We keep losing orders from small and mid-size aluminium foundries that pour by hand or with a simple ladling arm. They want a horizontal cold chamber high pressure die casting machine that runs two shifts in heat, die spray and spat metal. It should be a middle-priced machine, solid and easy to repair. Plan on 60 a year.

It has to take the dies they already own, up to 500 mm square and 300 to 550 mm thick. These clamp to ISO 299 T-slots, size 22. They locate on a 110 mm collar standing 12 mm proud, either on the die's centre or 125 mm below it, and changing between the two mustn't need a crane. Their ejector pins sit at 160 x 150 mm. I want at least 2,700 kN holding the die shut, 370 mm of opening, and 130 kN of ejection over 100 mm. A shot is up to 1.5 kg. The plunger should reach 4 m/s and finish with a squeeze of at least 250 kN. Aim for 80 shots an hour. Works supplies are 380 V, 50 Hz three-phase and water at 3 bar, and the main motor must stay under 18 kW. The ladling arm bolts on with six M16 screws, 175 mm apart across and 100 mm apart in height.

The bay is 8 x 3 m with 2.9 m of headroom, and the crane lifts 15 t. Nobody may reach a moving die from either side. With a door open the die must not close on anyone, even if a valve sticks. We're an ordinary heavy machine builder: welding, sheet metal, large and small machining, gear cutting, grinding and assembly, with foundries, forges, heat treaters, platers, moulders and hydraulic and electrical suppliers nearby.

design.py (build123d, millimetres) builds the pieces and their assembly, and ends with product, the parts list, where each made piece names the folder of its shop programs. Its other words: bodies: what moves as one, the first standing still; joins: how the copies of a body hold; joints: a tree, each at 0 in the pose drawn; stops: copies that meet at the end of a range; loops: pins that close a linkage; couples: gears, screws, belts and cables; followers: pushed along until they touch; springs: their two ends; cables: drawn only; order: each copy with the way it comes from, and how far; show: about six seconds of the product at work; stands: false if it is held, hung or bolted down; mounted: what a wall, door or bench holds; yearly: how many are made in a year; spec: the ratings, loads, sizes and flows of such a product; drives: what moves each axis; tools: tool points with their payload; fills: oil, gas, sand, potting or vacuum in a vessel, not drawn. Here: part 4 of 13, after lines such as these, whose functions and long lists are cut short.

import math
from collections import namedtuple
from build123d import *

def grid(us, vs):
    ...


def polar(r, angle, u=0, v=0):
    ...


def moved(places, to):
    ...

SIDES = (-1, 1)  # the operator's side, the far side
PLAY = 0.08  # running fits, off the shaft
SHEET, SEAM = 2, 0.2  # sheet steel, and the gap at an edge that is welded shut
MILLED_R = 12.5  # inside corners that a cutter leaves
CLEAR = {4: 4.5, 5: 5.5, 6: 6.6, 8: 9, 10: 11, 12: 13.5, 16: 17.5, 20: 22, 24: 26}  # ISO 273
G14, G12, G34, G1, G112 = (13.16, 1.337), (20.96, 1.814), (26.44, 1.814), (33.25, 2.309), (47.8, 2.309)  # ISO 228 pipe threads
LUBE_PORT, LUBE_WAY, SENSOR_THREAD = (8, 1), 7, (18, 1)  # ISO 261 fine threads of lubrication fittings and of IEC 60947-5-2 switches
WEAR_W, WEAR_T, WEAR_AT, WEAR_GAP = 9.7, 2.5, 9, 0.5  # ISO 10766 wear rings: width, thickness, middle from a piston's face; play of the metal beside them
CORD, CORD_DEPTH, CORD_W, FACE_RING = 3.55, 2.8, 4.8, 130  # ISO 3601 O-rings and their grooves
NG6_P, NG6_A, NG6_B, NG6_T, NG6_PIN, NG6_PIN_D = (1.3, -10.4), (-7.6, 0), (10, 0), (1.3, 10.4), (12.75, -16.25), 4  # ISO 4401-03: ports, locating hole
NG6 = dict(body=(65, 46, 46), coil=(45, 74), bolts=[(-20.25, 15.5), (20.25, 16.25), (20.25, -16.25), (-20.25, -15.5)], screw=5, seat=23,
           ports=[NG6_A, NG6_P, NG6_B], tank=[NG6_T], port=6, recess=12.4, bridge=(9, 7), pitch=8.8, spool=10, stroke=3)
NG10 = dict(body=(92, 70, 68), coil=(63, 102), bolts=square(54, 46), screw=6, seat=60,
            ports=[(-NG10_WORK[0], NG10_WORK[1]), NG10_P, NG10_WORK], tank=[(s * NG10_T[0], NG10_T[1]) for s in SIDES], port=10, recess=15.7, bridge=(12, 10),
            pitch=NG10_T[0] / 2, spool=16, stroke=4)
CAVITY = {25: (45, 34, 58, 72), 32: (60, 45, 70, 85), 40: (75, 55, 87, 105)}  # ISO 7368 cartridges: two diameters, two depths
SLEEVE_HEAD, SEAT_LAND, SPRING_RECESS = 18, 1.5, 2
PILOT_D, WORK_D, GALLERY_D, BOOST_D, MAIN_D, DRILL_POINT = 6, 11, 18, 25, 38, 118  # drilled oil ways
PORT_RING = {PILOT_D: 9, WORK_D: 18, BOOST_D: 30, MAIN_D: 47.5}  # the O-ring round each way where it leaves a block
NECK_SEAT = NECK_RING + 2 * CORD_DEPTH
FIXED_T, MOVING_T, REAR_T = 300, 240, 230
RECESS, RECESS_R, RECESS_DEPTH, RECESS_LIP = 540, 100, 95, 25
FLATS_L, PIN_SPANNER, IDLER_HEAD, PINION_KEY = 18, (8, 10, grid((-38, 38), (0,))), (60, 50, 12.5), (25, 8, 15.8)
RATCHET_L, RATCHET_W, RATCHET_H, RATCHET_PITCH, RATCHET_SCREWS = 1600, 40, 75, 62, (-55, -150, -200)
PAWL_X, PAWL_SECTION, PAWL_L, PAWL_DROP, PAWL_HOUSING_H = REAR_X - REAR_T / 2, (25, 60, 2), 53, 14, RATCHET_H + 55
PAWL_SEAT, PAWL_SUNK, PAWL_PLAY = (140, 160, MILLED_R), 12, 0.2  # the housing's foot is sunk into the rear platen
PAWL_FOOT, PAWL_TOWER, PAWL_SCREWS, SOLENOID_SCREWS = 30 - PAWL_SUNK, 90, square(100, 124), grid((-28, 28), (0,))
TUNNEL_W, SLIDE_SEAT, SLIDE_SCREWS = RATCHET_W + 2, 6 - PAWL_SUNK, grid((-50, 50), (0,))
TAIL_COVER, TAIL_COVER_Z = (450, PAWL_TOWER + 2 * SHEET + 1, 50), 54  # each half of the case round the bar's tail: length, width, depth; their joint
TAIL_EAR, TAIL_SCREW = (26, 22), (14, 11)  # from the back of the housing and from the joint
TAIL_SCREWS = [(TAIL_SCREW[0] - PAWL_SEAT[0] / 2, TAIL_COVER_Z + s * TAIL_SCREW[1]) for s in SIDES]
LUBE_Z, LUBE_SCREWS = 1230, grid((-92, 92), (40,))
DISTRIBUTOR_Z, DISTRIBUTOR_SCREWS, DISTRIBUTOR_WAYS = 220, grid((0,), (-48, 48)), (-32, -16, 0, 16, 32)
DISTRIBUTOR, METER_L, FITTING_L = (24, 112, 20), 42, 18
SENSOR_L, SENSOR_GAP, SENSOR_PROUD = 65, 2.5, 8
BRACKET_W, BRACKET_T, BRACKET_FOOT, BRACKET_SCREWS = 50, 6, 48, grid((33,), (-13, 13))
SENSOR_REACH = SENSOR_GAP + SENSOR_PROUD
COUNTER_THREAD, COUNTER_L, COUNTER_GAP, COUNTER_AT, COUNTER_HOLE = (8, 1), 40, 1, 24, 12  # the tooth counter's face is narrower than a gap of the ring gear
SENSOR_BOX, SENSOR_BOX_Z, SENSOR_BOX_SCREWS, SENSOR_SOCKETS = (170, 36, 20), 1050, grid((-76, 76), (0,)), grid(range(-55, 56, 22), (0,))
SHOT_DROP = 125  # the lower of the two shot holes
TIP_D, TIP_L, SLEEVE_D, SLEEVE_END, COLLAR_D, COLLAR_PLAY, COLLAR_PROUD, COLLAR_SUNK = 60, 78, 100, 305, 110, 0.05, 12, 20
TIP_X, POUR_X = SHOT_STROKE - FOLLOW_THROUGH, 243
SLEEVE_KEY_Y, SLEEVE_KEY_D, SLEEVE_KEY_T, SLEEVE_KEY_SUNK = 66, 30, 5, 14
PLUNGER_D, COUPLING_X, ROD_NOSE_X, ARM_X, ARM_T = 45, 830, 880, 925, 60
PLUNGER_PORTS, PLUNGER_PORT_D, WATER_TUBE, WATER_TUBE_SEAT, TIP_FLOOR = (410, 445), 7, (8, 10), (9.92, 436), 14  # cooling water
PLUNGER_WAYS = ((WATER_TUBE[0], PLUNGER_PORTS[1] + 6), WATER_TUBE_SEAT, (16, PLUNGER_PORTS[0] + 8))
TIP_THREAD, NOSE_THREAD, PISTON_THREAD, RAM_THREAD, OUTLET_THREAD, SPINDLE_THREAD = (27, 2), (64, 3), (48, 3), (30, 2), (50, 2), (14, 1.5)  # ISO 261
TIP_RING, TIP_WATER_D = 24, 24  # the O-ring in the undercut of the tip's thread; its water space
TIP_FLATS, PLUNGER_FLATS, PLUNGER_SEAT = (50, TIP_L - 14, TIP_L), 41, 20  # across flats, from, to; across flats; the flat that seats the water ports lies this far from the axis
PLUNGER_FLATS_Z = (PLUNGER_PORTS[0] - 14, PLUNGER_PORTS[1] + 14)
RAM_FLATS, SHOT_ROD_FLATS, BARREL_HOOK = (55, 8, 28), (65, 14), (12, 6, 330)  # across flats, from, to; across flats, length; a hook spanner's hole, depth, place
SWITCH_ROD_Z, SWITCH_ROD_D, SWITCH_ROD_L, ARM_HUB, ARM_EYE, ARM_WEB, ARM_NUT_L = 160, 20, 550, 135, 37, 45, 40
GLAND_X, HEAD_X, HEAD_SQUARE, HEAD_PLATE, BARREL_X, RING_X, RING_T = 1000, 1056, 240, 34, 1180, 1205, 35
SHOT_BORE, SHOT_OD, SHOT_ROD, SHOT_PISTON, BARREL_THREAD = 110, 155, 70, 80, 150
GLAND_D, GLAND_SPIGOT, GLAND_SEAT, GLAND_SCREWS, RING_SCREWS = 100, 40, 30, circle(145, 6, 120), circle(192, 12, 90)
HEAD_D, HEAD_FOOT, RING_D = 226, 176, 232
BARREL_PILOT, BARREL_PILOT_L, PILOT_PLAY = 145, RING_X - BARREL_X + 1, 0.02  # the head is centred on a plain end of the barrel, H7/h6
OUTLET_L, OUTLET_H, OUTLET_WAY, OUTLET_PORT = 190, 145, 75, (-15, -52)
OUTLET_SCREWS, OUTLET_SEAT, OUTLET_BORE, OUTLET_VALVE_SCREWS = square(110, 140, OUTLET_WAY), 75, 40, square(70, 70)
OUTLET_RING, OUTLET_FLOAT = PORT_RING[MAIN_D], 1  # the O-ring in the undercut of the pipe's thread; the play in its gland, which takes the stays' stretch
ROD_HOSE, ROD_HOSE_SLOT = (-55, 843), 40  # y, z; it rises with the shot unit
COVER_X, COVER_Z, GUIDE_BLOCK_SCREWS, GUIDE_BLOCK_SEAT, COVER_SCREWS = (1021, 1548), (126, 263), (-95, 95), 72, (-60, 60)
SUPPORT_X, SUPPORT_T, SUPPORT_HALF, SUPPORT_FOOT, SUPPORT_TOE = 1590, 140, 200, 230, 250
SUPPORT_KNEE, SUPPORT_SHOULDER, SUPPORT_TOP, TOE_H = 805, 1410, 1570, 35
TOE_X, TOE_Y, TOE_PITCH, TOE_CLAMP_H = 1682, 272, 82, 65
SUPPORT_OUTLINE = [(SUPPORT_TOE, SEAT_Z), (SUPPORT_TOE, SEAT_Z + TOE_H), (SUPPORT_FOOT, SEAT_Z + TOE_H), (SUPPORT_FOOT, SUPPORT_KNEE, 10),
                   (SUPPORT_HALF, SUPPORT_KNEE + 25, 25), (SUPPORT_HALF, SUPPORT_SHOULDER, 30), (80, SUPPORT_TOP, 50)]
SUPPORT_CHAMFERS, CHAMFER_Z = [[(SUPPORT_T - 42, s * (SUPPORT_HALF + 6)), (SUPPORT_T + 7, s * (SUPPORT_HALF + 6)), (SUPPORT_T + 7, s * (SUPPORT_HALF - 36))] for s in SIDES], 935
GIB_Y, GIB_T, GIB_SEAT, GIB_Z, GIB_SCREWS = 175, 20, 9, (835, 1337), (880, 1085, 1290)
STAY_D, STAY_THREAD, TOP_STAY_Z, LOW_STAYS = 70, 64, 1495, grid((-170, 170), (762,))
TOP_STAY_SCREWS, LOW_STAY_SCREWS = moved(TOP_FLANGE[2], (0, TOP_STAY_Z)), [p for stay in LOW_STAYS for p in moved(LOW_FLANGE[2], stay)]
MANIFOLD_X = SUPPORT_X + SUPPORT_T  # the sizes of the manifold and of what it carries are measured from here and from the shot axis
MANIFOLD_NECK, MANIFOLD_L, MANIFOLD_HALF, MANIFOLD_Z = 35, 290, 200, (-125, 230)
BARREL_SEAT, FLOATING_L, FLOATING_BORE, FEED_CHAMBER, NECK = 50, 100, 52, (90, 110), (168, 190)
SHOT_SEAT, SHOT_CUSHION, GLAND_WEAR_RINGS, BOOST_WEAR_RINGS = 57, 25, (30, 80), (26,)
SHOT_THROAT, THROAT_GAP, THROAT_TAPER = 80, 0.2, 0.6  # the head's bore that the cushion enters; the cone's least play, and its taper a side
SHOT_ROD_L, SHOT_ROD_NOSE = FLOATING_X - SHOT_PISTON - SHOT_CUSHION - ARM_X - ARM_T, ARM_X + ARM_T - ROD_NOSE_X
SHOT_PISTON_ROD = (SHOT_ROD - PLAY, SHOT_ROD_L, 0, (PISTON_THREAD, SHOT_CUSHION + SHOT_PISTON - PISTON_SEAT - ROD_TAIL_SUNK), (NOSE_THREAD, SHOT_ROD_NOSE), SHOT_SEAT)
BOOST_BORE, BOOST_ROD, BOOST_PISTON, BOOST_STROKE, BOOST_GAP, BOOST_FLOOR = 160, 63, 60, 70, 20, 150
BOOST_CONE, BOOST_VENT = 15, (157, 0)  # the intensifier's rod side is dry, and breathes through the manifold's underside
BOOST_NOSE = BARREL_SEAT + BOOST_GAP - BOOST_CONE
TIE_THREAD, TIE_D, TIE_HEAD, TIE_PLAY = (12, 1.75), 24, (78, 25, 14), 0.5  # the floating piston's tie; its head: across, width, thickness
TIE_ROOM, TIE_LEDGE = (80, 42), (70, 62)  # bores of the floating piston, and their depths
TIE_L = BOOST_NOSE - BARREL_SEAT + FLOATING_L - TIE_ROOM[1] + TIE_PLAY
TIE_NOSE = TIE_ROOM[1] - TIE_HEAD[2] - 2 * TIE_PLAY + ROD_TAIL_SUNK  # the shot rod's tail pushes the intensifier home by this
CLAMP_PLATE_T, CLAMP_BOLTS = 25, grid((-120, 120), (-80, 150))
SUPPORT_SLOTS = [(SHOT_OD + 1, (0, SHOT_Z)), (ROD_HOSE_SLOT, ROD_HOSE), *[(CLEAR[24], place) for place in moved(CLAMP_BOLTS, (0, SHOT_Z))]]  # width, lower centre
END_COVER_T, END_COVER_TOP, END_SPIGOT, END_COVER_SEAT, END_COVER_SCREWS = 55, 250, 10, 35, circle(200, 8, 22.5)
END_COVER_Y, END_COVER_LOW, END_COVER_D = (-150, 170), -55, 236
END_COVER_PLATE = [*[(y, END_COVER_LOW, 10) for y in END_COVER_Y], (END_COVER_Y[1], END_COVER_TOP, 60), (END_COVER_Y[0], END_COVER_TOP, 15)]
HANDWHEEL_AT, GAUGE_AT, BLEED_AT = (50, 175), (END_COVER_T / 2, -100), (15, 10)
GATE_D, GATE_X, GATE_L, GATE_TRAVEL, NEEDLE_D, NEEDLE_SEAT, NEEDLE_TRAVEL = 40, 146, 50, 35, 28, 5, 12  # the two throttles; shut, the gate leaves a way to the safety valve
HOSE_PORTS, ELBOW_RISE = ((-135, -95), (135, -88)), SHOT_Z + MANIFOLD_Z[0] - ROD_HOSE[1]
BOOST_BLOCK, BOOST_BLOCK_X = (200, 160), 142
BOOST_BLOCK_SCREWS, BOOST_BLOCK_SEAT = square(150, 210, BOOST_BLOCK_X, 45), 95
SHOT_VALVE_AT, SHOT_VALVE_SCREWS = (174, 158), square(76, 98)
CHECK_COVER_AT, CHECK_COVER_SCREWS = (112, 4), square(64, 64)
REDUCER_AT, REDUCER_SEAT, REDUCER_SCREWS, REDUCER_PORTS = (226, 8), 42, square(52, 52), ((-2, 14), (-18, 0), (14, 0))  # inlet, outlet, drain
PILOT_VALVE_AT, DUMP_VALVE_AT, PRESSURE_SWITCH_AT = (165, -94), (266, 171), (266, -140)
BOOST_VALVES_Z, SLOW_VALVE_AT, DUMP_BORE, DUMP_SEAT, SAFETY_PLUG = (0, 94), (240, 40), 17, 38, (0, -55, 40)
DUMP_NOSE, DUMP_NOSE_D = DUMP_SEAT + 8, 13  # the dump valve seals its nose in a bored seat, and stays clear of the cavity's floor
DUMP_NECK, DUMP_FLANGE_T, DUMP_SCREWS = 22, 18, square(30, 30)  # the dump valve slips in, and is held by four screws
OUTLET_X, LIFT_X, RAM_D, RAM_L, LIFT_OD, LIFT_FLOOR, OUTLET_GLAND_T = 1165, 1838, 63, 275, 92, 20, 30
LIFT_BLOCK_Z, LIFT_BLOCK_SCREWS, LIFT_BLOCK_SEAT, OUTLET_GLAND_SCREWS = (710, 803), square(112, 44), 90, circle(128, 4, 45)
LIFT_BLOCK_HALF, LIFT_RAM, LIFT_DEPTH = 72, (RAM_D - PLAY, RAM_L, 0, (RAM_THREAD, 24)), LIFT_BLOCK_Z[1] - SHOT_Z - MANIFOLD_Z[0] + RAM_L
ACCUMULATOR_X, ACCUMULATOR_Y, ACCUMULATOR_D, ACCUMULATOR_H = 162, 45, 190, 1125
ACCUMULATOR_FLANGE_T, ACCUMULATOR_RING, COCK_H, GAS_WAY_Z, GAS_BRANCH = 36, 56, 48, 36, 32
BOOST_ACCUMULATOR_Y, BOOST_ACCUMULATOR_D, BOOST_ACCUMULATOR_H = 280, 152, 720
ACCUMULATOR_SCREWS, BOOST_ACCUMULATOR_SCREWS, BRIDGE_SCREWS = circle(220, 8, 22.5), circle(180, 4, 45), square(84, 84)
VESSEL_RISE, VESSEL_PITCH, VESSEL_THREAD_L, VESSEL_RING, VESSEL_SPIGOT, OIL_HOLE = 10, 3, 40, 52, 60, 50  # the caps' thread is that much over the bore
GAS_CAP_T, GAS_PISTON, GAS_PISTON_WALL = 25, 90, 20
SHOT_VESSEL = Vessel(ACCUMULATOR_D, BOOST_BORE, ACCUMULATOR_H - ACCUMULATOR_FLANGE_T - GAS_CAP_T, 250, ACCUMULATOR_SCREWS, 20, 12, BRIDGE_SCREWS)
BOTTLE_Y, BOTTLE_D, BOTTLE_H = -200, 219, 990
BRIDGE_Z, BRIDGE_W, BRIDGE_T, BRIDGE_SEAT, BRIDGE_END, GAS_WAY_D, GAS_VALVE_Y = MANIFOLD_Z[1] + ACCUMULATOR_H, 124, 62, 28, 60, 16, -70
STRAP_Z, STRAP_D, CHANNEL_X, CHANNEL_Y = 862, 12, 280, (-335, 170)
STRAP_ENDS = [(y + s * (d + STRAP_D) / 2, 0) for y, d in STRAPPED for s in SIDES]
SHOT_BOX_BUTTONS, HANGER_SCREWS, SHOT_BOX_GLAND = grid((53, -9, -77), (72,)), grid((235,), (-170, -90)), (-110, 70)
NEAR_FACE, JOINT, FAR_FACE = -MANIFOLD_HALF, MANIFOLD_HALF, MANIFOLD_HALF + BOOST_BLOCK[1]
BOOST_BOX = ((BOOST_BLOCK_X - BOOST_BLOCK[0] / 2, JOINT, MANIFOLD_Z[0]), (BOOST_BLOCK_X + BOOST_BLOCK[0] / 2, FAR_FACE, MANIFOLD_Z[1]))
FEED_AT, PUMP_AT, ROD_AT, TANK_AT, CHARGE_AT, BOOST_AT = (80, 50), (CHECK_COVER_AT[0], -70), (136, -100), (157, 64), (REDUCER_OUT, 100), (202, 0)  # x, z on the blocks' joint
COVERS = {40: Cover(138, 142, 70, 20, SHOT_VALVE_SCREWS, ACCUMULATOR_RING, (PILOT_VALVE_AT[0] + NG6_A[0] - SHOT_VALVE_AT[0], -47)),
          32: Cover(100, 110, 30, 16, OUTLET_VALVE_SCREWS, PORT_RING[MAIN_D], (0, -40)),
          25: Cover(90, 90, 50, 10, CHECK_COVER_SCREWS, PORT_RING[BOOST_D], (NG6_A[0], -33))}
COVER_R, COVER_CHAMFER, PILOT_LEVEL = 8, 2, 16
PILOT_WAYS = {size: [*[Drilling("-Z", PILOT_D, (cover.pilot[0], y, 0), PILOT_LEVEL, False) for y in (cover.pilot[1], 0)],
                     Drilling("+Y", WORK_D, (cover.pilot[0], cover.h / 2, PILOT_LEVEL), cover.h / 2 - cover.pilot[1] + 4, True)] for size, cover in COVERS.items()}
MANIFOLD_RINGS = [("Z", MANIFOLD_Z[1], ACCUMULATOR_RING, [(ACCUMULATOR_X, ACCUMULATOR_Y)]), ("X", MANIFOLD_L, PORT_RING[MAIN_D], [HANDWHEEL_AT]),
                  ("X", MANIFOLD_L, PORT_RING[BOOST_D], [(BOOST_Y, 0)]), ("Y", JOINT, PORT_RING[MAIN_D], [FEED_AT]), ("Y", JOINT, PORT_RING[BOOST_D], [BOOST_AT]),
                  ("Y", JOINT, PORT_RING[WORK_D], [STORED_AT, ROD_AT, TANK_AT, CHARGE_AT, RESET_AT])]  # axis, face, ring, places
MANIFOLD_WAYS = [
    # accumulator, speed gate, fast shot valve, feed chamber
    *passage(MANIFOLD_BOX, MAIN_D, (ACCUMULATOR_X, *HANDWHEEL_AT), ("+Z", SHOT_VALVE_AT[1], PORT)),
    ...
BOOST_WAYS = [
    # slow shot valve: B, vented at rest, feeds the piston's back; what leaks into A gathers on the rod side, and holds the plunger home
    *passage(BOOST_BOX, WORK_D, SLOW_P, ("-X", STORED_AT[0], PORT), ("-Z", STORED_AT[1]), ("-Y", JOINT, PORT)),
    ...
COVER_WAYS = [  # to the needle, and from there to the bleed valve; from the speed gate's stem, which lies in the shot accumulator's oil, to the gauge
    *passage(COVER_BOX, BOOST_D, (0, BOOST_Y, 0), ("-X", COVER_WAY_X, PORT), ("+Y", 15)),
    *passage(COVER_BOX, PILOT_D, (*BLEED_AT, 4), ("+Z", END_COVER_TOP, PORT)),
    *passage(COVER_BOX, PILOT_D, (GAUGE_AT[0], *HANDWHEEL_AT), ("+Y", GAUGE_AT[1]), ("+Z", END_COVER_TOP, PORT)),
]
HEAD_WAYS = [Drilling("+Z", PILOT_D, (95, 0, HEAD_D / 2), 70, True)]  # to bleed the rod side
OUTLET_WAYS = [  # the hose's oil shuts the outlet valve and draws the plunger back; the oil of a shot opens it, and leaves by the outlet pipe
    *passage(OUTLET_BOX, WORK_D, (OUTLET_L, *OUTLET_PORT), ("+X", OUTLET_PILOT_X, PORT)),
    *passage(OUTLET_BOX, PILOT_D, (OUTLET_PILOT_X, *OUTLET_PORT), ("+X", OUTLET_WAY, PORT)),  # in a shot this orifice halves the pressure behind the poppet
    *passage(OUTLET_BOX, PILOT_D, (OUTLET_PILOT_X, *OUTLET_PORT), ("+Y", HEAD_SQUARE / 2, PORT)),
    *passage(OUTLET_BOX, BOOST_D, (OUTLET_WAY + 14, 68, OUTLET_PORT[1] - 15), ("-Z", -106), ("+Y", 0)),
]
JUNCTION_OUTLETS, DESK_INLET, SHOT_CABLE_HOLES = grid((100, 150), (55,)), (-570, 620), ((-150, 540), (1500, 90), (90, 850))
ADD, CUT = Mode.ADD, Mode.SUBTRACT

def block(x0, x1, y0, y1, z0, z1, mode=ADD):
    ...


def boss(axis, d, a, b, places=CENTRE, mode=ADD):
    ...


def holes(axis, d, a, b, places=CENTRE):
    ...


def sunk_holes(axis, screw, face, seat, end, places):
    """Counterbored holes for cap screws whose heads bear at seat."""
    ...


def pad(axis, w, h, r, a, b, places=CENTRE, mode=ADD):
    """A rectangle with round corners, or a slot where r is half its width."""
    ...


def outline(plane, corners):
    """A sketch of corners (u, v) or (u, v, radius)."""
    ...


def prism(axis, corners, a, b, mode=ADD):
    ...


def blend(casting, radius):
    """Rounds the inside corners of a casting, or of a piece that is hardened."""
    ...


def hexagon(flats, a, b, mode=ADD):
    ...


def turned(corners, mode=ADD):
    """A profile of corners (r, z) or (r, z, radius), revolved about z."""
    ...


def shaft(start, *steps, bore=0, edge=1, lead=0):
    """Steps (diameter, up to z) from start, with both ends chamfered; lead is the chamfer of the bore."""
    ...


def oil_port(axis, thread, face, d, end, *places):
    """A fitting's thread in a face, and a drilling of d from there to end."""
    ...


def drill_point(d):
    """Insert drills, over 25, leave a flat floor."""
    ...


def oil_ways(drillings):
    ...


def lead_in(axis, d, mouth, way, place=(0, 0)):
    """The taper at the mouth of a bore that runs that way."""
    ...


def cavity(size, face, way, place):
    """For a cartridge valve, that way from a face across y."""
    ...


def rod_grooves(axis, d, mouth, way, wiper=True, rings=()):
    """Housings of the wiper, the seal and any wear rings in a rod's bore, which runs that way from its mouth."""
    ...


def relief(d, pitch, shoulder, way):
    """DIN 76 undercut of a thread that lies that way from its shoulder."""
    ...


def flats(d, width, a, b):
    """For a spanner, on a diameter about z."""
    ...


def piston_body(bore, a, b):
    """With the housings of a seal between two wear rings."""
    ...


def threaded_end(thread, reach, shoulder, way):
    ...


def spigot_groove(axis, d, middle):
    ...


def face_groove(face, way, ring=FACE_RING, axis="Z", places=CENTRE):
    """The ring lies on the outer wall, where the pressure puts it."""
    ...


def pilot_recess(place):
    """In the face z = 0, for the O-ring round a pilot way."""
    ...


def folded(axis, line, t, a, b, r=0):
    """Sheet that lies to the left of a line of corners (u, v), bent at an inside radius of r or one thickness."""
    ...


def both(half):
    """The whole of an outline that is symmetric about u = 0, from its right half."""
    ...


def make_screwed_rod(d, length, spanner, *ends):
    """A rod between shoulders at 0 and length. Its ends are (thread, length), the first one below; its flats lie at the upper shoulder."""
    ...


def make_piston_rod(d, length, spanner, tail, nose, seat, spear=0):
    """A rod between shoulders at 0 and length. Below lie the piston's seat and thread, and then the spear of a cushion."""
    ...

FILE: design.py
def make_pawl_housing():
    """The pawl's slot runs down both walls of the tunnel, which back the pawl on either side of the bar."""
    (length, width, r), (t, w, corner) = PAWL_SEAT, PAWL_SECTION
    with BuildPart() as housing:
        pad("Z", length - PLAY, width - PLAY, r, -PAWL_SUNK, PAWL_FOOT)
        pad("Z", length - PLAY, PAWL_TOWER, 0, PAWL_FOOT, PAWL_HOUSING_H)
        pad("Z", length, TUNNEL_W, 0, -PAWL_SUNK, RATCHET_H + 1, mode=CUT)
        pad("Z", t, w, corner, -PAWL_SUNK, PAWL_HOUSING_H, mode=CUT)
        holes("Z", CLEAR[16], -PAWL_SUNK, PAWL_FOOT, PAWL_SCREWS)
        holes("Z", 5, PAWL_HOUSING_H - 14, PAWL_HOUSING_H, SOLENOID_SCREWS)
        for s in SIDES:
            holes("Y", 6, s * PAWL_TOWER / 2, s * (PAWL_TOWER / 2 - 16), TAIL_SCREWS)
    return housing.part


def make_ratchet_cover():
    """Two halves are welded along z = 0 to a closed case; its ears reach past x = 0 and are screwed to the sides of the pawl's housing."""
    (length, width, depth), t = TAIL_COVER, SHEET
    with BuildPart() as cover:
        folded("X", [(width / 2, 0), (width / 2, depth), (-width / 2, depth), (-width / 2, 0)], t, 2 * t - length, 0)
        folded("Y", [(0, depth), (-length, depth), (-length, 0)], t, 2 * t - width / 2, width / 2 - 2 * t)
        for s in SIDES:
            block(0, TAIL_EAR[0], s * width / 2, s * (width / 2 - t), 0, TAIL_EAR[1])
            block(-length, 0, s * width / 2, s * (width / 2 - t), 0, depth - 3 * t)
        block(-length, t - length, t + 0.3 - width / 2, width / 2 - t - 0.3, 0, depth - 3 * t)
        holes("Y", CLEAR[6], -width, width, [TAIL_SCREW])
    return cover.part

def make_pawl(stock=0):
    """A flat gate, wider than the bar; until they are ground, its broad faces carry stock."""
    t, w, corner = PAWL_SECTION
    with BuildPart() as pawl:
        pad("Z", t - PLAY + 2 * stock, w - PAWL_PLAY, corner, 0, PAWL_L)
        chamfer(pawl.edges().group_by(Axis.Z)[0], 1.5)
        holes("Z", 8, PAWL_L - 20, PAWL_L)
    return pawl.part


def make_solenoid():
    with BuildPart() as solenoid:
        pad("Z", 70, 44, 5, 0, 3)
        boss("Z", 44, 0, 60)
        holes("Z", 14.1, 0, 45)
        holes("Z", CLEAR[5], 0, 3, SOLENOID_SCREWS)
    return solenoid.part


def make_lube_pump():
    with BuildPart() as pump:  # the wall is z = 0
        block(-102, 102, 20, 60, 0, 4)
        pad("Y", 160, 120, 14, -120, 10, [(0, 64)])
        block(-84, 84, 10, 22, 0, 128)
        block(-78, 10, 22, 110, 2, 110)
        boss("Y", 50, 22, 55, [(48, 70)])
        holes("Z", CLEAR[6], 0, 4, LUBE_SCREWS)
    return pump.part


def make_distributor():
    """Its main way runs along y, and its metering valves point to -x; the wall is z = 0."""
    w, length, h = DISTRIBUTOR
    with BuildPart() as distributor:
        pad("Z", w, length, 2, 0, h)
        boss("Y", 12, -length / 2 - 14, length / 2 + 14, [(6, h / 2)])
        boss("X", 13, 12 - METER_L, 0, grid(DISTRIBUTOR_WAYS, (h / 2,)))
        boss("X", 9, -METER_L, 0, grid(DISTRIBUTOR_WAYS, (h / 2,)))
        holes("Z", CLEAR[5], 0, h, DISTRIBUTOR_SCREWS)
    return distributor.part


def make_lube_fitting():
    with BuildPart() as fitting:
        shaft(-6, (LUBE_PORT[0], 0), (9, FITTING_L), edge=0.5)
        hexagon(11, 0, 9)
        holes("Z", 3, -6, FITTING_L)
    return fitting.part


def make_grease_nipple():
    with BuildPart() as nipple:  # DIN 71412 A
        turned([(0, -5.5), (4, -5.5), (4, 3), (2.4, 6), (3.4, 8, 1.5), (2, 10.5), (0, 10.5)])
        hexagon(9, 0, 3)
    return nipple.part


def make_switch_bracket(places, slot=(), counter=False):
    """Flat bar bent square: its foot lies on z = 0 toward +x, and its leg is tapped for switches, or slotted for those that are set."""
    with BuildPart() as bracket:
        folded("Y", [(0, places[-1] + 15), (0, 0), (BRACKET_FOOT, 0)], BRACKET_T, -BRACKET_W / 2, BRACKET_W / 2)
        holes("Z", CLEAR[8], 0, BRACKET_T, BRACKET_SCREWS)
        holes("X", SENSOR_THREAD[0], 0, BRACKET_T, grid((0,), places))
        if counter:
            holes("X", COUNTER_THREAD[0], 0, BRACKET_T, [(0, COUNTER_AT)])
        if slot:
            w = SENSOR_THREAD[0] + 0.5
            pad("X", w, slot[1] - slot[0] + w, w, 0, BRACKET_T, [(0, sum(slot) / 2)], CUT)
    return bracket.part


def make_proximity_switch():
    """It senses on z = 0; its plug points up."""
    with BuildPart() as switch:
        shaft(0, (SENSOR_THREAD[0], 46), (16.6, SENSOR_L - 9), (12, SENSOR_L), edge=0.5)
    return switch.part


def make_tooth_counter():
    """It senses on z = 0."""
    with BuildPart() as counter:
        shaft(0, (COUNTER_THREAD[0], COUNTER_L - 8), (6.5, COUNTER_L), edge=0.5)
        hexagon(13, SENSOR_PROUD + BRACKET_T, SENSOR_PROUD + BRACKET_T + 4)  # its lock nut
    return counter.part


def make_thin_nut(d, width, height):
    with BuildPart() as nut:
        hexagon(width, 0, height)
        holes("Z", d, 0, height)
    return nut.part


def make_sensor_box():
    length, w, h = SENSOR_BOX
    with BuildPart() as box:
        pad("Z", length, w, 6, 0, h)
        boss("Z", 16, h, h + 8, SENSOR_SOCKETS)
        holes("Z", CLEAR[5], 0, h, SENSOR_BOX_SCREWS)
    return box.part


# ================================================================ shot end
def make_shot_sleeve():
    with BuildPart() as sleeve:
        shaft(-COLLAR_PROUD, (COLLAR_D - COLLAR_PLAY, COLLAR_SUNK), (SLEEVE_D - PLAY, SLEEVE_END), bore=TIP_D, edge=2)
        pad("Y", 40, 60, 20, 0, SLEEVE_D, [(0, POUR_X)], CUT)  # pour hole
        holes("Z", SLEEVE_KEY_D + 1, -COLLAR_PROUD, SLEEVE_KEY_SUNK, [(SLEEVE_KEY_Y, 0)])
    return sleeve.part


def make_shot_hole_plug():
    with BuildPart() as plug:
        shaft(0, (COLLAR_D - COLLAR_PLAY, COLLAR_SUNK), (SLEEVE_D - PLAY, FIXED_T - RECESS_DEPTH - 3), edge=2)
        holes("Z", SLEEVE_KEY_D + 1, 0, SLEEVE_KEY_SUNK, [(SLEEVE_KEY_Y, 0)])
    return plug.part


def make_plunger_tip():
    with BuildPart() as tip:
        shaft(0, (TIP_D - PLAY, TIP_L - 16), (TIP_D - 6, TIP_L))
        blend(tip, 1.5)
        flats(TIP_D, *TIP_FLATS)
        holes("Z", TIP_THREAD[0], TIP_L - 34, TIP_L)
        holes("Z", TIP_THREAD[0] + 0.5, TIP_L - 38, TIP_L - 34)
        holes("Z", TIP_WATER_D, TIP_FLOOR, TIP_L)  # water space
        holes("Z", TIP_RING + 2 * CORD_DEPTH, TIP_L - CORD_W, TIP_L)  # its O-ring keeps the water from the melt
    return tip.part


def make_plunger_rod():
    length = ROD_NOSE_X - TIP_X - TIP_L
    with BuildPart() as rod:
        shaft(-32, (TIP_THREAD[0], 0), (PLUNGER_D, length - 20), (58, length), edge=0.5)
        relief(*TIP_THREAD, 0, -1)
        for d, end in PLUNGER_WAYS:  # water returns round the inner tube
            turned([(0, -32), (d / 2, -32), (d / 2, end), (0, end + drill_point(d))], CUT)
        for s, flat in zip(SIDES, (PLUNGER_SEAT - PLUNGER_FLATS, PLUNGER_SEAT)):
            block(flat, s * PLUNGER_D, -PLUNGER_D, PLUNGER_D, *PLUNGER_FLATS_Z, CUT)
        holes("X", G14[0], PLUNGER_SEAT - 11.5, PLUNGER_D, grid((0,), PLUNGER_PORTS))
        holes("X", PLUNGER_PORT_D, 0, PLUNGER_D, grid((0,), PLUNGER_PORTS))
    return rod.part


def make_water_tube():
    """It is shut in between a step in the rod's bore and the tip's floor; the water leaves by its mitred end."""
    (bore, d), nose, tail = WATER_TUBE, TIP_FLOOR + 0.5 - TIP_L, WATER_TUBE_SEAT[1]
    with BuildPart() as tube:
        boss("Z", d, nose, tail)
        holes("Z", bore, nose, tail)
        prism("Y", [(-d, nose - d / 2), (d, nose - d / 2), (d, nose + 1.5 * d)], -d, d, CUT)
    return tube.part


def make_coupling():
    seat, length, neck, r = ROD_NOSE_X - COUPLING_X, ARM_X - COUPLING_X, PLUNGER_D / 2 + 0.5, NOSE_THREAD[0] / 2
    with BuildPart() as coupling:
        turned([(neck, 0), (35, 0), (38, 3), (38, 38), (49, 52), (49, length - 1), (48, length), (r, length), (r, seat - 10), (29.5, seat - 10), (29.5, seat - 20),
                (neck, seat - 20)])
        holes("Z", 2 * r + 0.5, seat - 10, seat - 4)
        holes("X", 10, 39, 49, [(0, length - 20)])  # for a hook spanner
    return coupling.part


def make_switch_arm():
    """It locks the coupling on the shot rod's nose, and draws the switch rod along."""
    with BuildPart() as arm:
        with BuildSketch() as section:
            Circle(32)
            with Locations((0, SWITCH_ROD_Z)):
                Circle(ARM_EYE / 2)
            lean = math.degrees(math.asin((32 - ARM_EYE / 2) / SWITCH_ROD_Z))
            Polygon(*both([polar(32, lean), polar(ARM_EYE / 2, lean, 0, SWITCH_ROD_Z)]), align=None)
            Circle(ARM_HUB / 2)
            fillet(section.vertices().filter_by_position(Axis.Y, 30, ARM_HUB / 2), 12)
        extrude(amount=ARM_WEB)
        turned([(0, ARM_WEB), (ARM_HUB / 2 - 1, ARM_WEB), (ARM_HUB / 2 - 1, ARM_T - 6), (ARM_HUB / 2 - 7, ARM_T), (0, ARM_T)])
        holes("Z", NOSE_THREAD[0], 0, ARM_T)
        holes("Z", 16.5, 0, ARM_T, [(0, SWITCH_ROD_Z)])
    return arm.part


def make_switch_rod_nut():
    with BuildPart() as nut:
        shaft(-ARM_NUT_L, (ARM_EYE, 0))
        holes("Z", 16, -28, 0)
        holes("X", 6, -ARM_EYE, -ARM_EYE / 2 + 6, [(0, -20)])  # for a hook spanner
    return nut.part


def make_shot_gland():
    length = HEAD_X - GLAND_X
    with BuildPart() as gland:
        shaft(0, (180, length), (GLAND_D - PLAY, length + GLAND_SPIGOT), bore=SHOT_ROD + WEAR_GAP, edge=3)
        sunk_holes("Z", 12, 0, GLAND_SEAT, length, GLAND_SCREWS)
        rod_grooves("Z", SHOT_ROD, 0, 1, rings=GLAND_WEAR_RINGS)
        spigot_groove("Z", GLAND_D, length + GLAND_SPIGOT / 2)
    return gland.part


def make_shot_head():
    length, seat, half = RING_X - HEAD_X, BARREL_X - HEAD_X, HEAD_SQUARE / 2
    with BuildPart() as head:
        with BuildSketch(Plane.YZ) as section:
            Circle(HEAD_D / 2)
            Rectangle(HEAD_FOOT, half, align=(Align.CENTER, Align.MAX))
            fillet(section.vertices().filter_by_position(Axis.Y, 1 - half, -1), MILLED_R)
        extrude(amount=length)
        pad("X", HEAD_SQUARE, HEAD_SQUARE, 0, 0, HEAD_PLATE)
        holes("X", GLAND_D, 0, seat - SHOT_CUSHION)
        holes("X", SHOT_THROAT, 0, seat)
        holes("X", BARREL_PILOT, seat, length)
        lead_in("X", GLAND_D, 0, 1)
        holes("Z", MAIN_D, -half, 0, [(OUTLET_WAY, 0)])
        oil_ways(HEAD_WAYS)
        holes("X", 12, 0, 35, GLAND_SCREWS)
        holes("X", 16, length - 32, length, RING_SCREWS)
        holes("Z", 16, -half, 32 - half, OUTLET_SCREWS)
        holes("Z", 12, half - 24, half, grid((HEAD_PLATE / 2,), GUIDE_BLOCK_SCREWS))
    return head.part


def make_flange(d, length, screws, bore, screw):
    with BuildPart() as flange:
        shaft(0, (d, length), bore=bore, edge=2)
        holes("Z", CLEAR[screw], 0, length, screws)
    return flange.part


def make_shot_barrel():
    ring, shoulder, length = RING_X + RING_T - BARREL_X + 6, MANIFOLD_X - BARREL_X - 6, MANIFOLD_X + BARREL_SEAT - BARREL_X
    with BuildPart() as barrel:
        shaft(0, (BARREL_PILOT - PILOT_PLAY, BARREL_PILOT_L), (BARREL_THREAD, ring), (SHOT_OD, shoulder), (BARREL_THREAD, length), bore=SHOT_BORE, edge=2, lead=2)
        relief(BARREL_THREAD, 3, ring, -1)
        relief(BARREL_THREAD, 3, shoulder, 1)
        face_groove(0, 1)
        face_groove(length, -1)
        holes("X", BARREL_HOOK[0], SHOT_OD / 2 - BARREL_HOOK[1], SHOT_OD, [(0, BARREL_HOOK[2])])
    return barrel.part


def make_shot_rod():
    plain = make_piston_rod(*SHOT_PISTON_ROD)
    with BuildPart() as rod:
        add(plain)
        flats(SHOT_ROD, SHOT_ROD_FLATS[0], SHOT_ROD_L - SHOT_ROD_FLATS[1], SHOT_ROD_L)  # they stay outside the wiper
    return rod.part


def make_lift_ram():
    plain = make_screwed_rod(*LIFT_RAM)
    with BuildPart() as ram:
        add(plain)
        flats(RAM_D, *RAM_FLATS)
    return ram.part


def make_outlet_block():
    """It takes the oil from the rod side of the shot cylinder."""
    pipe, valve = [(OUTLET_X - HEAD_X, 0)], (OUTLET_WAY, OUTLET_PORT[1])
    with BuildPart() as outlet:
        pad("Z", OUTLET_L, HEAD_SQUARE, 0, -OUTLET_H, 0, [(OUTLET_L / 2, 0)])
        sunk_holes("Z", 16, -OUTLET_H, -OUTLET_SEAT, 0, OUTLET_SCREWS)
        holes("Z", OUTLET_THREAD[0], -OUTLET_H, 21 - OUTLET_H, pipe)
        holes("Z", OUTLET_RING + 2 * CORD_DEPTH, -OUTLET_H, CORD_W - OUTLET_H, pipe)
        holes("Z", OUTLET_BORE, -OUTLET_H, 52 - OUTLET_H, pipe)
        holes("Z", MAIN_D, valve[1] - 20, 0, [(OUTLET_WAY, 0)])
        face_groove(0, -1, PORT_RING[MAIN_D], places=[(OUTLET_WAY, 0)])
        cavity(32, HEAD_SQUARE / 2, -1, valve)
        holes("Y", 32, 0, HEAD_SQUARE / 2, [valve])
        holes("Y", 16, HEAD_SQUARE / 2 - 35, HEAD_SQUARE / 2, moved(OUTLET_VALVE_SCREWS, valve))
        holes("X", G34[0], OUTLET_L - 18, OUTLET_L, [OUTLET_PORT])
        oil_ways(OUTLET_WAYS)
    return outlet.part


def make_outlet_pipe():
    with BuildPart() as pipe:
        shaft(-16, (OUTLET_THREAD[0], 0), (RAM_D - PLAY, RAM_L), bore=OUTLET_BORE, edge=2)
        relief(*OUTLET_THREAD, 0, -1)
        flats(RAM_D, *RAM_FLATS)
    return pipe.part


def make_outlet_gland():
    with BuildPart() as gland:
        shaft(0, (160, OUTLET_GLAND_T), bore=RAM_D + OUTLET_FLOAT, edge=2)
        rod_grooves("Z", RAM_D, OUTLET_GLAND_T, -1)
        face_groove(0, 1, GLAND_D - 6)
        holes("Z", CLEAR[12], 0, OUTLET_GLAND_T, OUTLET_GLAND_SCREWS)
    return gland.part


def make_switch_guide():
    high = COVER_Z[1] - SHEET - HEAD_SQUARE / 2
    with BuildPart() as guide:
        prism("X", both([(HEAD_SQUARE / 2 - SHEET - 1, 0), (HEAD_SQUARE / 2 - SHEET - 1, high, 5)]), 0, HEAD_PLATE)
        holes("X", SWITCH_ROD_D, 0, HEAD_PLATE, [(0, SWITCH_ROD_Z - HEAD_SQUARE / 2)])
        sunk_holes("Z", 12, high, GUIDE_BLOCK_SEAT, 0, grid((HEAD_PLATE / 2,), GUIDE_BLOCK_SCREWS))
        holes("Z", 5, high - 16, high, grid((HEAD_PLATE / 2,), COVER_SCREWS))
        holes("X", 8, 0, HEAD_PLATE, moved(BRACKET_SCREWS, (SWITCH_ROD_D / 2 + SENSOR_REACH, SWITCH_ROD_Z - HEAD_SQUARE / 2)))
    return guide.part


def make_stroke_cover():
    half, low = HEAD_SQUARE / 2, COVER_Z[0] - COVER_Z[1]
    with BuildPart() as cover:
        folded("X", [(half, low), (half, 0), (-half, 0), (-half, low)], SHEET, COVER_X[0] - HEAD_X, COVER_X[1] - HEAD_X)
        holes("Z", CLEAR[5], -SHEET, 0, grid((HEAD_PLATE / 2,), COVER_SCREWS))
    return cover.part


def make_shot_support():
    with BuildPart() as support:
        prism("X", both(SUPPORT_OUTLINE), 0, SUPPORT_T)
        for corner in SUPPORT_CHAMFERS:
            prism("Z", corner, CHAMFER_Z, SUPPORT_TOP, CUT)
        for w, (y, z) in SUPPORT_SLOTS:
            pad("X", w, w + SHOT_DROP, w, 0, SUPPORT_T, [(y, z + SHOT_DROP / 2)], CUT)
        holes("X", 56, 0, SUPPORT_T, [SHOT_CABLE_HOLES[2]])
        holes("X", 12, 0, 42, TOP_STAY_SCREWS + LOW_STAY_SCREWS)
        holes("X", 10, 0, 28, grid((-GIB_Y, GIB_Y), GIB_SCREWS))
        holes("X", 16, SUPPORT_T - 40, SUPPORT_T, moved(LIFT_BLOCK_SCREWS, (0, sum(LIFT_BLOCK_Z) / 2)))
        holes("Z", 20, SUPPORT_TOP - 40, SUPPORT_TOP, [(SUPPORT_T / 2, 0)])  # for a lifting eye
    return support.part


def make_toe_clamp():
    """Its origin lies under its screws, and its lip points to +y."""
    lip, toe = TOE_Y - SUPPORT_FOOT - 1, TOE_Y - SUPPORT_TOE
    with BuildPart() as clamp:
        prism("X", [(-22, 0), (toe, 0), (toe, TOE_H), (lip, TOE_H), (lip, TOE_CLAMP_H), (-22, TOE_CLAMP_H)], -70, 70)
        holes("Z", CLEAR[16], 0, TOE_CLAMP_H, grid((-TOE_PITCH / 2, TOE_PITCH / 2), (0,)))
    return clamp.part


def make_gib():
    with BuildPart() as gib:
        block(-20, 20, *GIB_Z, 0, GIB_T)
        sunk_holes("Z", 10, GIB_T, GIB_SEAT, 0, grid((0,), GIB_SCREWS))
    return gib.part


def make_clamp_plate():
    with BuildPart() as plate:
        pad("Z", 2 * (GIB_Y - 20) - 0.2, 300, 10, 0, CLAMP_PLATE_T, [(0, 35)])
        holes("Z", SHOT_OD + 0.2, 0, CLAMP_PLATE_T)
        holes("Z", CLEAR[24], 0, CLAMP_PLATE_T, CLAMP_BOLTS)
    return plate.part


def make_stay():
    length = SUPPORT_X - FIXED_T
    with BuildPart() as stay:
        shaft(1, (STAY_THREAD, 73), (STAY_D, length - 73), (STAY_THREAD, length - 1), edge=3)
        relief(STAY_THREAD, 4, 73, -1)
        relief(STAY_THREAD, 4, length - 73, 1)
    return stay.part


def make_shot_manifold():
    low, top, half = *MANIFOLD_Z, MANIFOLD_HALF
    with BuildPart() as manifold:
        block(0, MANIFOLD_NECK, -NECK[0], NECK[0], low, NECK[1])
        block(MANIFOLD_NECK, MANIFOLD_L, -half, half, low, top)
        holes("X", BARREL_THREAD, 0, BARREL_SEAT)
        holes("X", BARREL_THREAD + 1, BARREL_SEAT - 6, BARREL_SEAT)
        holes("X", FEED_CHAMBER[0], 0, FEED_CHAMBER[1])
        holes("X", BOOST_ROD + WEAR_GAP, 0, BOOST_FLOOR)
        rod_grooves("X", BOOST_ROD, BOOST_FLOOR, -1, wiper=False, rings=BOOST_WEAR_RINGS)
        holes("X", BOOST_BORE, BOOST_FLOOR, MANIFOLD_L)
        chamfer(manifold.edges().filter_by(GeomType.CIRCLE).sort_by(Axis.X)[-1], 1.5)
        holes("X", GATE_D, ACCUMULATOR_X - 22, MANIFOLD_L, [HANDWHEEL_AT])
        cavity(40, -half, 1, SHOT_VALVE_AT)
        cavity(25, -half, 1, CHECK_COVER_AT)
        for s, mouth in zip(SIDES, (DUMP_NECK, G12[0])):  # dump valve, safety valve
            holes("Y", mouth, s * half, s * (half - 16), [DUMP_VALVE_AT])
            holes("Y", DUMP_BORE, s * half, s * (half - DUMP_SEAT), [DUMP_VALVE_AT])
            holes("Y", DUMP_NOSE_D, s * half, s * (half - DUMP_NOSE - 1), [DUMP_VALVE_AT])
            lead_in("Y", DUMP_NOSE_D, s * (half - DUMP_SEAT), -s, DUMP_VALVE_AT)
        lead_in("Y", DUMP_NECK, -half, 1, DUMP_VALVE_AT)
        holes("X", G1[0], MANIFOLD_L - 22, MANIFOLD_L, HOSE_PORTS)
        holes("Z", G34[0], low, low + 17, [(ROD_AT[0], ROD_HOSE[0])])
        holes("Z", G14[0], top - 14, top, [PRESSURE_SWITCH_AT])
        holes("Z", G14[0], low, low + 14, [BOOST_VENT])
        oil_ways(MANIFOLD_WAYS)
        for axis, face, ring, places in MANIFOLD_RINGS:
            face_groove(face, -1, ring, axis, places)
        holes("X", 24, 0, 46, CLAMP_BOLTS)
        holes("X", 16, MANIFOLD_L - 34, MANIFOLD_L, END_COVER_SCREWS)
        holes("Z", 16, top - 34, top, moved(ACCUMULATOR_SCREWS, (ACCUMULATOR_X, ACCUMULATOR_Y)))
        holes("Z", 8, low, low + 16, HANGER_SCREWS)
        holes("Z", RAM_THREAD[0], low, low + 30, [(LIFT_X - MANIFOLD_X, 0)])
        for d, screws, place in ((20, SHOT_VALVE_SCREWS, SHOT_VALVE_AT), (10, CHECK_COVER_SCREWS, CHECK_COVER_AT), (5, NG6["bolts"], PILOT_VALVE_AT)):
            holes("Y", d, -half, 2 * d + 2 - half, moved(screws, place))
        holes("Y", 10, -half, 18 - half, moved(REDUCER_SCREWS, REDUCER_AT))
        holes("Y", 5, -half, 17 - half, moved(DUMP_SCREWS, DUMP_VALVE_AT))
        holes("Y", NG6_PIN_D, -half, 6 - half, moved([NG6_PIN], PILOT_VALVE_AT))
        holes("Y", 16, half - 34, half, BOOST_BLOCK_SCREWS)
    return manifold.part


def make_boost_manifold():
    (rear, _, low), (front, _, top), under = *BOOST_BOX, (BOOST_BLOCK_X, BOOST_ACCUMULATOR_Y)
    with BuildPart() as manifold:
        block(rear, front, JOINT, FAR_FACE, low, top)
        cavity(25, FAR_FACE, -1, (BOOST_BLOCK_X, BOOST_VALVES_Z[0]))
        oil_ways(BOOST_WAYS)
        face_groove(top, -1, ACCUMULATOR_RING, places=[under])
        sunk_holes("Y", 16, FAR_FACE, JOINT + BOOST_BLOCK_SEAT, JOINT, BOOST_BLOCK_SCREWS)
        holes("Z", 16, top - 34, top, moved(BOOST_ACCUMULATOR_SCREWS, under))
        holes("Y", 10, FAR_FACE - 22, FAR_FACE, moved(CHECK_COVER_SCREWS, (BOOST_BLOCK_X, BOOST_VALVES_Z[0])))
        for d, depth, places in ((5, 10, NG6["bolts"]), (NG6_PIN_D, 6, [NG6_PIN])):
            holes("Y", d, FAR_FACE - depth, FAR_FACE, [(BOOST_BLOCK_X + u, BOOST_VALVES_Z[1] - v) for u, v in places])
        holes("X", 6, rear, rear + 14, [(SLOW_VALVE_AT[0] + v, SLOW_VALVE_AT[1] + u) for u, v in NG10["bolts"]])
    return manifold.part


def make_end_cover():
    plate = outline(Plane.XY, END_COVER_PLATE)
    with BuildPart() as cover:
        with BuildSketch(Plane.YZ) as section:
            add(plate)
            Circle(END_COVER_D / 2)
            fillet(section.vertices().sort_by_distance((0, END_COVER_LOW, 0))[:2], MILLED_R)
        extrude(amount=END_COVER_T)
        boss("X", BOOST_BORE - PLAY, -END_SPIGOT, 0)
        spigot_groove("X", BOOST_BORE, -END_SPIGOT / 2)
        holes("X", BOOST_BORE - 30, -END_SPIGOT, 3 - END_SPIGOT)
        sunk_holes("X", 16, END_COVER_T, END_COVER_SEAT, 0, END_COVER_SCREWS)
        holes("X", G1[0], END_COVER_T - 23, END_COVER_T, [(0, 0), HANDWHEEL_AT])
        holes("X", NECK_SEAT, END_COVER_T - CORD_W, END_COVER_T, [(0, 0), HANDWHEEL_AT])
        holes("X", NEEDLE_D - 4, -END_SPIGOT, END_COVER_T, [(0, 0), HANDWHEEL_AT])
        holes("X", NEEDLE_D + 2, NEEDLE_SEAT, END_COVER_T)
        holes("Z", G14[0], END_COVER_TOP - 14, END_COVER_TOP, [GAUGE_AT, BLEED_AT])
        oil_ways(COVER_WAYS)
    return cover.part


def make_floating_piston():
    with BuildPart() as piston:
        piston_body(SHOT_BORE, 0, FLOATING_L)
        holes("Z", FLOATING_BORE, 0, FLOATING_L)
        for d, depth in (TIE_ROOM, TIE_LEDGE):
            holes("Z", d, 0, depth)
        turned([(0, FLOATING_L - BOOST_ROD / 2), (BOOST_ROD / 2, FLOATING_L), (0, FLOATING_L)], CUT)  # seat of the intensifier rod
    return piston.part


def make_boost_piston():
    nose, face = BARREL_SEAT + BOOST_GAP, BOOST_FLOOR + BOOST_STROKE
    r = (BOOST_ROD - PLAY) / 2
    with BuildPart() as piston:
        piston_body(BOOST_BORE, face, face + BOOST_PISTON)
        turned([(0, BOOST_NOSE), (r - BOOST_CONE, BOOST_NOSE), (r, nose), (r, face), (0, face)])
        holes("Z", TIE_THREAD[0], BOOST_NOSE, BOOST_NOSE + 30)
        holes("Z", PIN_SPANNER[0], face + BOOST_PISTON - PIN_SPANNER[1], face + BOOST_PISTON, PIN_SPANNER[2])
    return piston.part

def make_piston_tie():
    """It stands on the intensifier's nose, z = 0. Its cross head holds the floating piston back against the oil of a fast shot, within the cone's reach;
    the returning shot rod meets its end."""
    d, width, t = TIE_HEAD
    with BuildPart() as tie:
        shaft(0, (TIE_D, TIE_L + t + TIE_NOSE))
        shaft(TIE_L, (d, TIE_L + t))
        threaded_end(TIE_THREAD, 20, 0, -1)
        flats(d, width, TIE_L, TIE_L + t)
    return tie.part


def make_vent_filter():
    with BuildPart() as vent:
        shaft(-8, (G14[0], 0), (16, 28), edge=0.5)
        hexagon(17, 0, 6)
        holes("Z", 9, -8, 25)
        for axis in "XY":
            pad(axis, 5, 15, 2.5, -8, 8, [(0, 16)], CUT)  # windows of the mesh
    return vent.part


def make_lift_cylinder():
    """The ram's axis is z, and the top of the bracket z = 0."""
    back, half, high, foot = MANIFOLD_X - LIFT_X, LIFT_BLOCK_HALF, LIFT_BLOCK_Z[1] - LIFT_BLOCK_Z[0], -LIFT_DEPTH - LIFT_FLOOR
    with BuildPart() as cylinder:
        prism("Z", [(back, -half), (58, -half, 6), (58, half, 6), (back, half)], -high, 0)
        shaft(foot, (LIFT_OD, 0), edge=2)
        holes("Z", RAM_D, -LIFT_DEPTH, 0)
        rod_grooves("Z", RAM_D, 0, -1)
        holes("Z", G12[0], foot, 0)
        sunk_holes("X", 16, -back, back + LIFT_BLOCK_SEAT, back, moved(LIFT_BLOCK_SCREWS, (0, -high / 2)))
    return cylinder.part


def vessel_bore(vessel):
    """Corners (r, z) of an accumulator's bore: at each end a thread and a lead-in for the seals."""
    r, thread = vessel.bore / 2, (vessel.bore + VESSEL_RISE) / 2
    end = [(thread, 0), (thread, VESSEL_THREAD_L + 1), (r + 1.5, VESSEL_THREAD_L + 1), (r, VESSEL_THREAD_L + 5)]
    return [*end, *[(u, vessel.length - z) for u, z in end[::-1]]]


def make_accumulator_barrel(vessel):
    with BuildPart() as barrel:
        turned([(vessel.d / 2, 0), *vessel_bore(vessel), (vessel.d / 2, vessel.length)])
        for floor, way in ((VESSEL_THREAD_L + 1, -1), (vessel.length - VESSEL_THREAD_L - 1, 1)):  # run-outs of the threads
            holes("Z", vessel.bore + VESSEL_RISE + 1, floor, floor + way * 2 * VESSEL_PITCH)
    return barrel.part


def vessel_cap(vessel, d, t):
    """Its head bears on the barrel's end, z = 0; its thread and its spigot with an O-ring lie inside."""
    shaft(-t, (d, 0), edge=1)
    shaft(-5, (vessel.bore + VESSEL_RISE, VESSEL_THREAD_L), edge=2)
    relief(vessel.bore + VESSEL_RISE, VESSEL_PITCH, 0, 1)
    shaft(0, (vessel.bore - PLAY, VESSEL_SPIGOT))
    spigot_groove("Z", vessel.bore, VESSEL_RING)


def make_oil_cap(vessel):
    with BuildPart() as cap:
        vessel_cap(vessel, vessel.flange, ACCUMULATOR_FLANGE_T)
        holes("Z", OIL_HOLE, -ACCUMULATOR_FLANGE_T, VESSEL_SPIGOT)
        holes("Z", vessel.bore - 2 * GAS_PISTON_WALL, VESSEL_SPIGOT - 3, VESSEL_SPIGOT)  # lets the oil under the piston
        holes("Z", CLEAR[16], -ACCUMULATOR_FLANGE_T, 0, vessel.screws)
    return cap.part


def make_gas_cap(vessel):
    with BuildPart() as cap:
        vessel_cap(vessel, vessel.d, GAS_CAP_T)
        holes("Z", vessel.gas_hole, -GAS_CAP_T, VESSEL_SPIGOT)
        holes("Z", vessel.gas_screw, -GAS_CAP_T, 2.5 * vessel.gas_screw - GAS_CAP_T, vessel.gas_screws)
    return cap.part


def make_gas_piston(vessel):
    """A cup that is open to the nitrogen."""
    with BuildPart() as piston:
        piston_body(vessel.bore, 0, GAS_PISTON)
        holes("Z", vessel.bore - 2 * GAS_PISTON_WALL, GAS_PISTON_WALL, GAS_PISTON)
    return piston.part


def make_gas_bottle():
    """It hangs from the flange on its neck, z = 0."""
    r, end = BOTTLE_D / 2, -BOTTLE_H
    with BuildPart() as bottle:
        turned([(0, 0), (75, 0), (75, -25), (28, -25), (28, -55), (42, -58), (45, -76), (r, -112, 75), (r, end + 92, 100), (20, end + 35, 15), (20, end), (0, end)])
        turned([(0, 0), (10, 0), (10, -70), (r - 9, -117, 66), (r - 9, end + 97, 91), (G12[0] / 2, end + 42), (G12[0] / 2, end), (0, end)], CUT)
        holes("Z", 12, -25, 0, BRIDGE_SCREWS)
    return bottle.part


def make_gas_bridge():
    ends = (BOTTLE_Y, ACCUMULATOR_Y)
    with BuildPart() as bridge:
        pad("Z", BRIDGE_W, ends[1] - ends[0] + 2 * BRIDGE_END, 4, 0, BRIDGE_T, [(0, sum(ends) / 2)])
        sunk_holes("Z", 12, BRIDGE_T, BRIDGE_SEAT, 0, [p for y in ends for p in moved(BRIDGE_SCREWS, (0, y))])
        holes("Z", SHOT_VESSEL.gas_hole, 0, GAS_WAY_Z + 10, grid((0,), ends))
        oil_port("Y", G12, ends[0] - BRIDGE_END, GAS_WAY_D, ends[1], (0, GAS_WAY_Z))
        oil_port("X", G14, BRIDGE_W / 2, 8, 0, (GAS_VALVE_Y, GAS_WAY_Z))
        face_groove(0, 1, PORT_RING[BOOST_D], places=grid((0,), ends))
    return bridge.part


def make_screw_plug(port):
    with BuildPart() as plug:
        shaft(-12, (port[0], 0), (port[0] + 5, 4), edge=0.5)
        hexagon(10, -4, 4, CUT)
    return plug.part


def make_flush_plug(thread, length):
    with BuildPart() as plug:  # DIN 906
        shaft(-length - 0.3, (thread[0], -0.3), edge=0.8)
        hexagon(round(thread[0] / 2), -0.55 * length, 0, CUT)
    return plug.part


def make_strap_channel():
    with BuildPart() as channel:  # UPN 80
        prism("Y", [(0, -40), (45, -40), (45, -34), (6, -34), (6, 34), (45, 34), (45, 40), (0, 40)], *CHANNEL_Y)
        holes("X", CLEAR[12], 0, 6, STRAP_ENDS)
    return channel.part


def make_saddle(d):
    with BuildPart() as saddle:
        block(0.3 * d, CHANNEL_X - ACCUMULATOR_X, -0.42 * d, 0.42 * d, -30, 30)
        holes("Z", d, -30, 30)
    return saddle.part


def make_strap(d):
    r, end = (d + STRAP_D) / 2, CHANNEL_X - ACCUMULATOR_X + 40
    with BuildPart() as strap:
        with BuildLine():
            Line((end, -r), (0, -r))
            ThreePointArc((0, -r), (-r, 0), (0, r))
            Line((0, r), (end, r))
        with BuildSketch(Plane.YZ.offset(end)):
            with Locations((-r, 0)):
                Circle(STRAP_D / 2)
        sweep()
    return strap.part


def make_valve_cover(size):
    """It holds an ISO 7368 cartridge in its cavity, and leads the pilot oil to the poppet's back."""
    w, h, t, screw, screws, ring, pilot = COVERS[size]
    with BuildPart() as cover:
        pad("Z", w, h, COVER_R, 0, t)
        chamfer(cover.edges().group_by(Axis.Z)[-1], COVER_CHAMFER)
        sunk_holes("Z", screw, t, t - screw - 2, 0, screws)
        holes("Z", size - 4, 0, SPRING_RECESS)
        face_groove(0, 1, ring)
        pilot_recess(pilot)
        oil_ways(PILOT_WAYS[size])
    return cover.part


def make_valve_sleeve(size):
    """With its two O-rings. Oil comes in at the nose, passes the seat and leaves by four holes."""
    wide, narrow, step, floor = CAVITY[size]
    with BuildPart() as sleeve:  # ISO 7368
        shaft(0.1 - floor, (narrow - PLAY, -SLEEVE_HEAD), (wide - PLAY, 0), bore=size - 2 * SEAT_LAND)
        for d, middle in ((wide, -SLEEVE_HEAD / 2), (narrow, -(step + floor) / 2)):
            spigot_groove("Z", d, middle)
            with Locations((0, 0, middle)):
                Torus((d - PLAY - CORD) / 2, CORD / 2)
        holes("Z", size, -step, 0)
        for axis in "XY":
            holes(axis, 0.6 * size, -wide, wide, [(0, 0.3 * size + 1 - step)])
    return sleeve.part
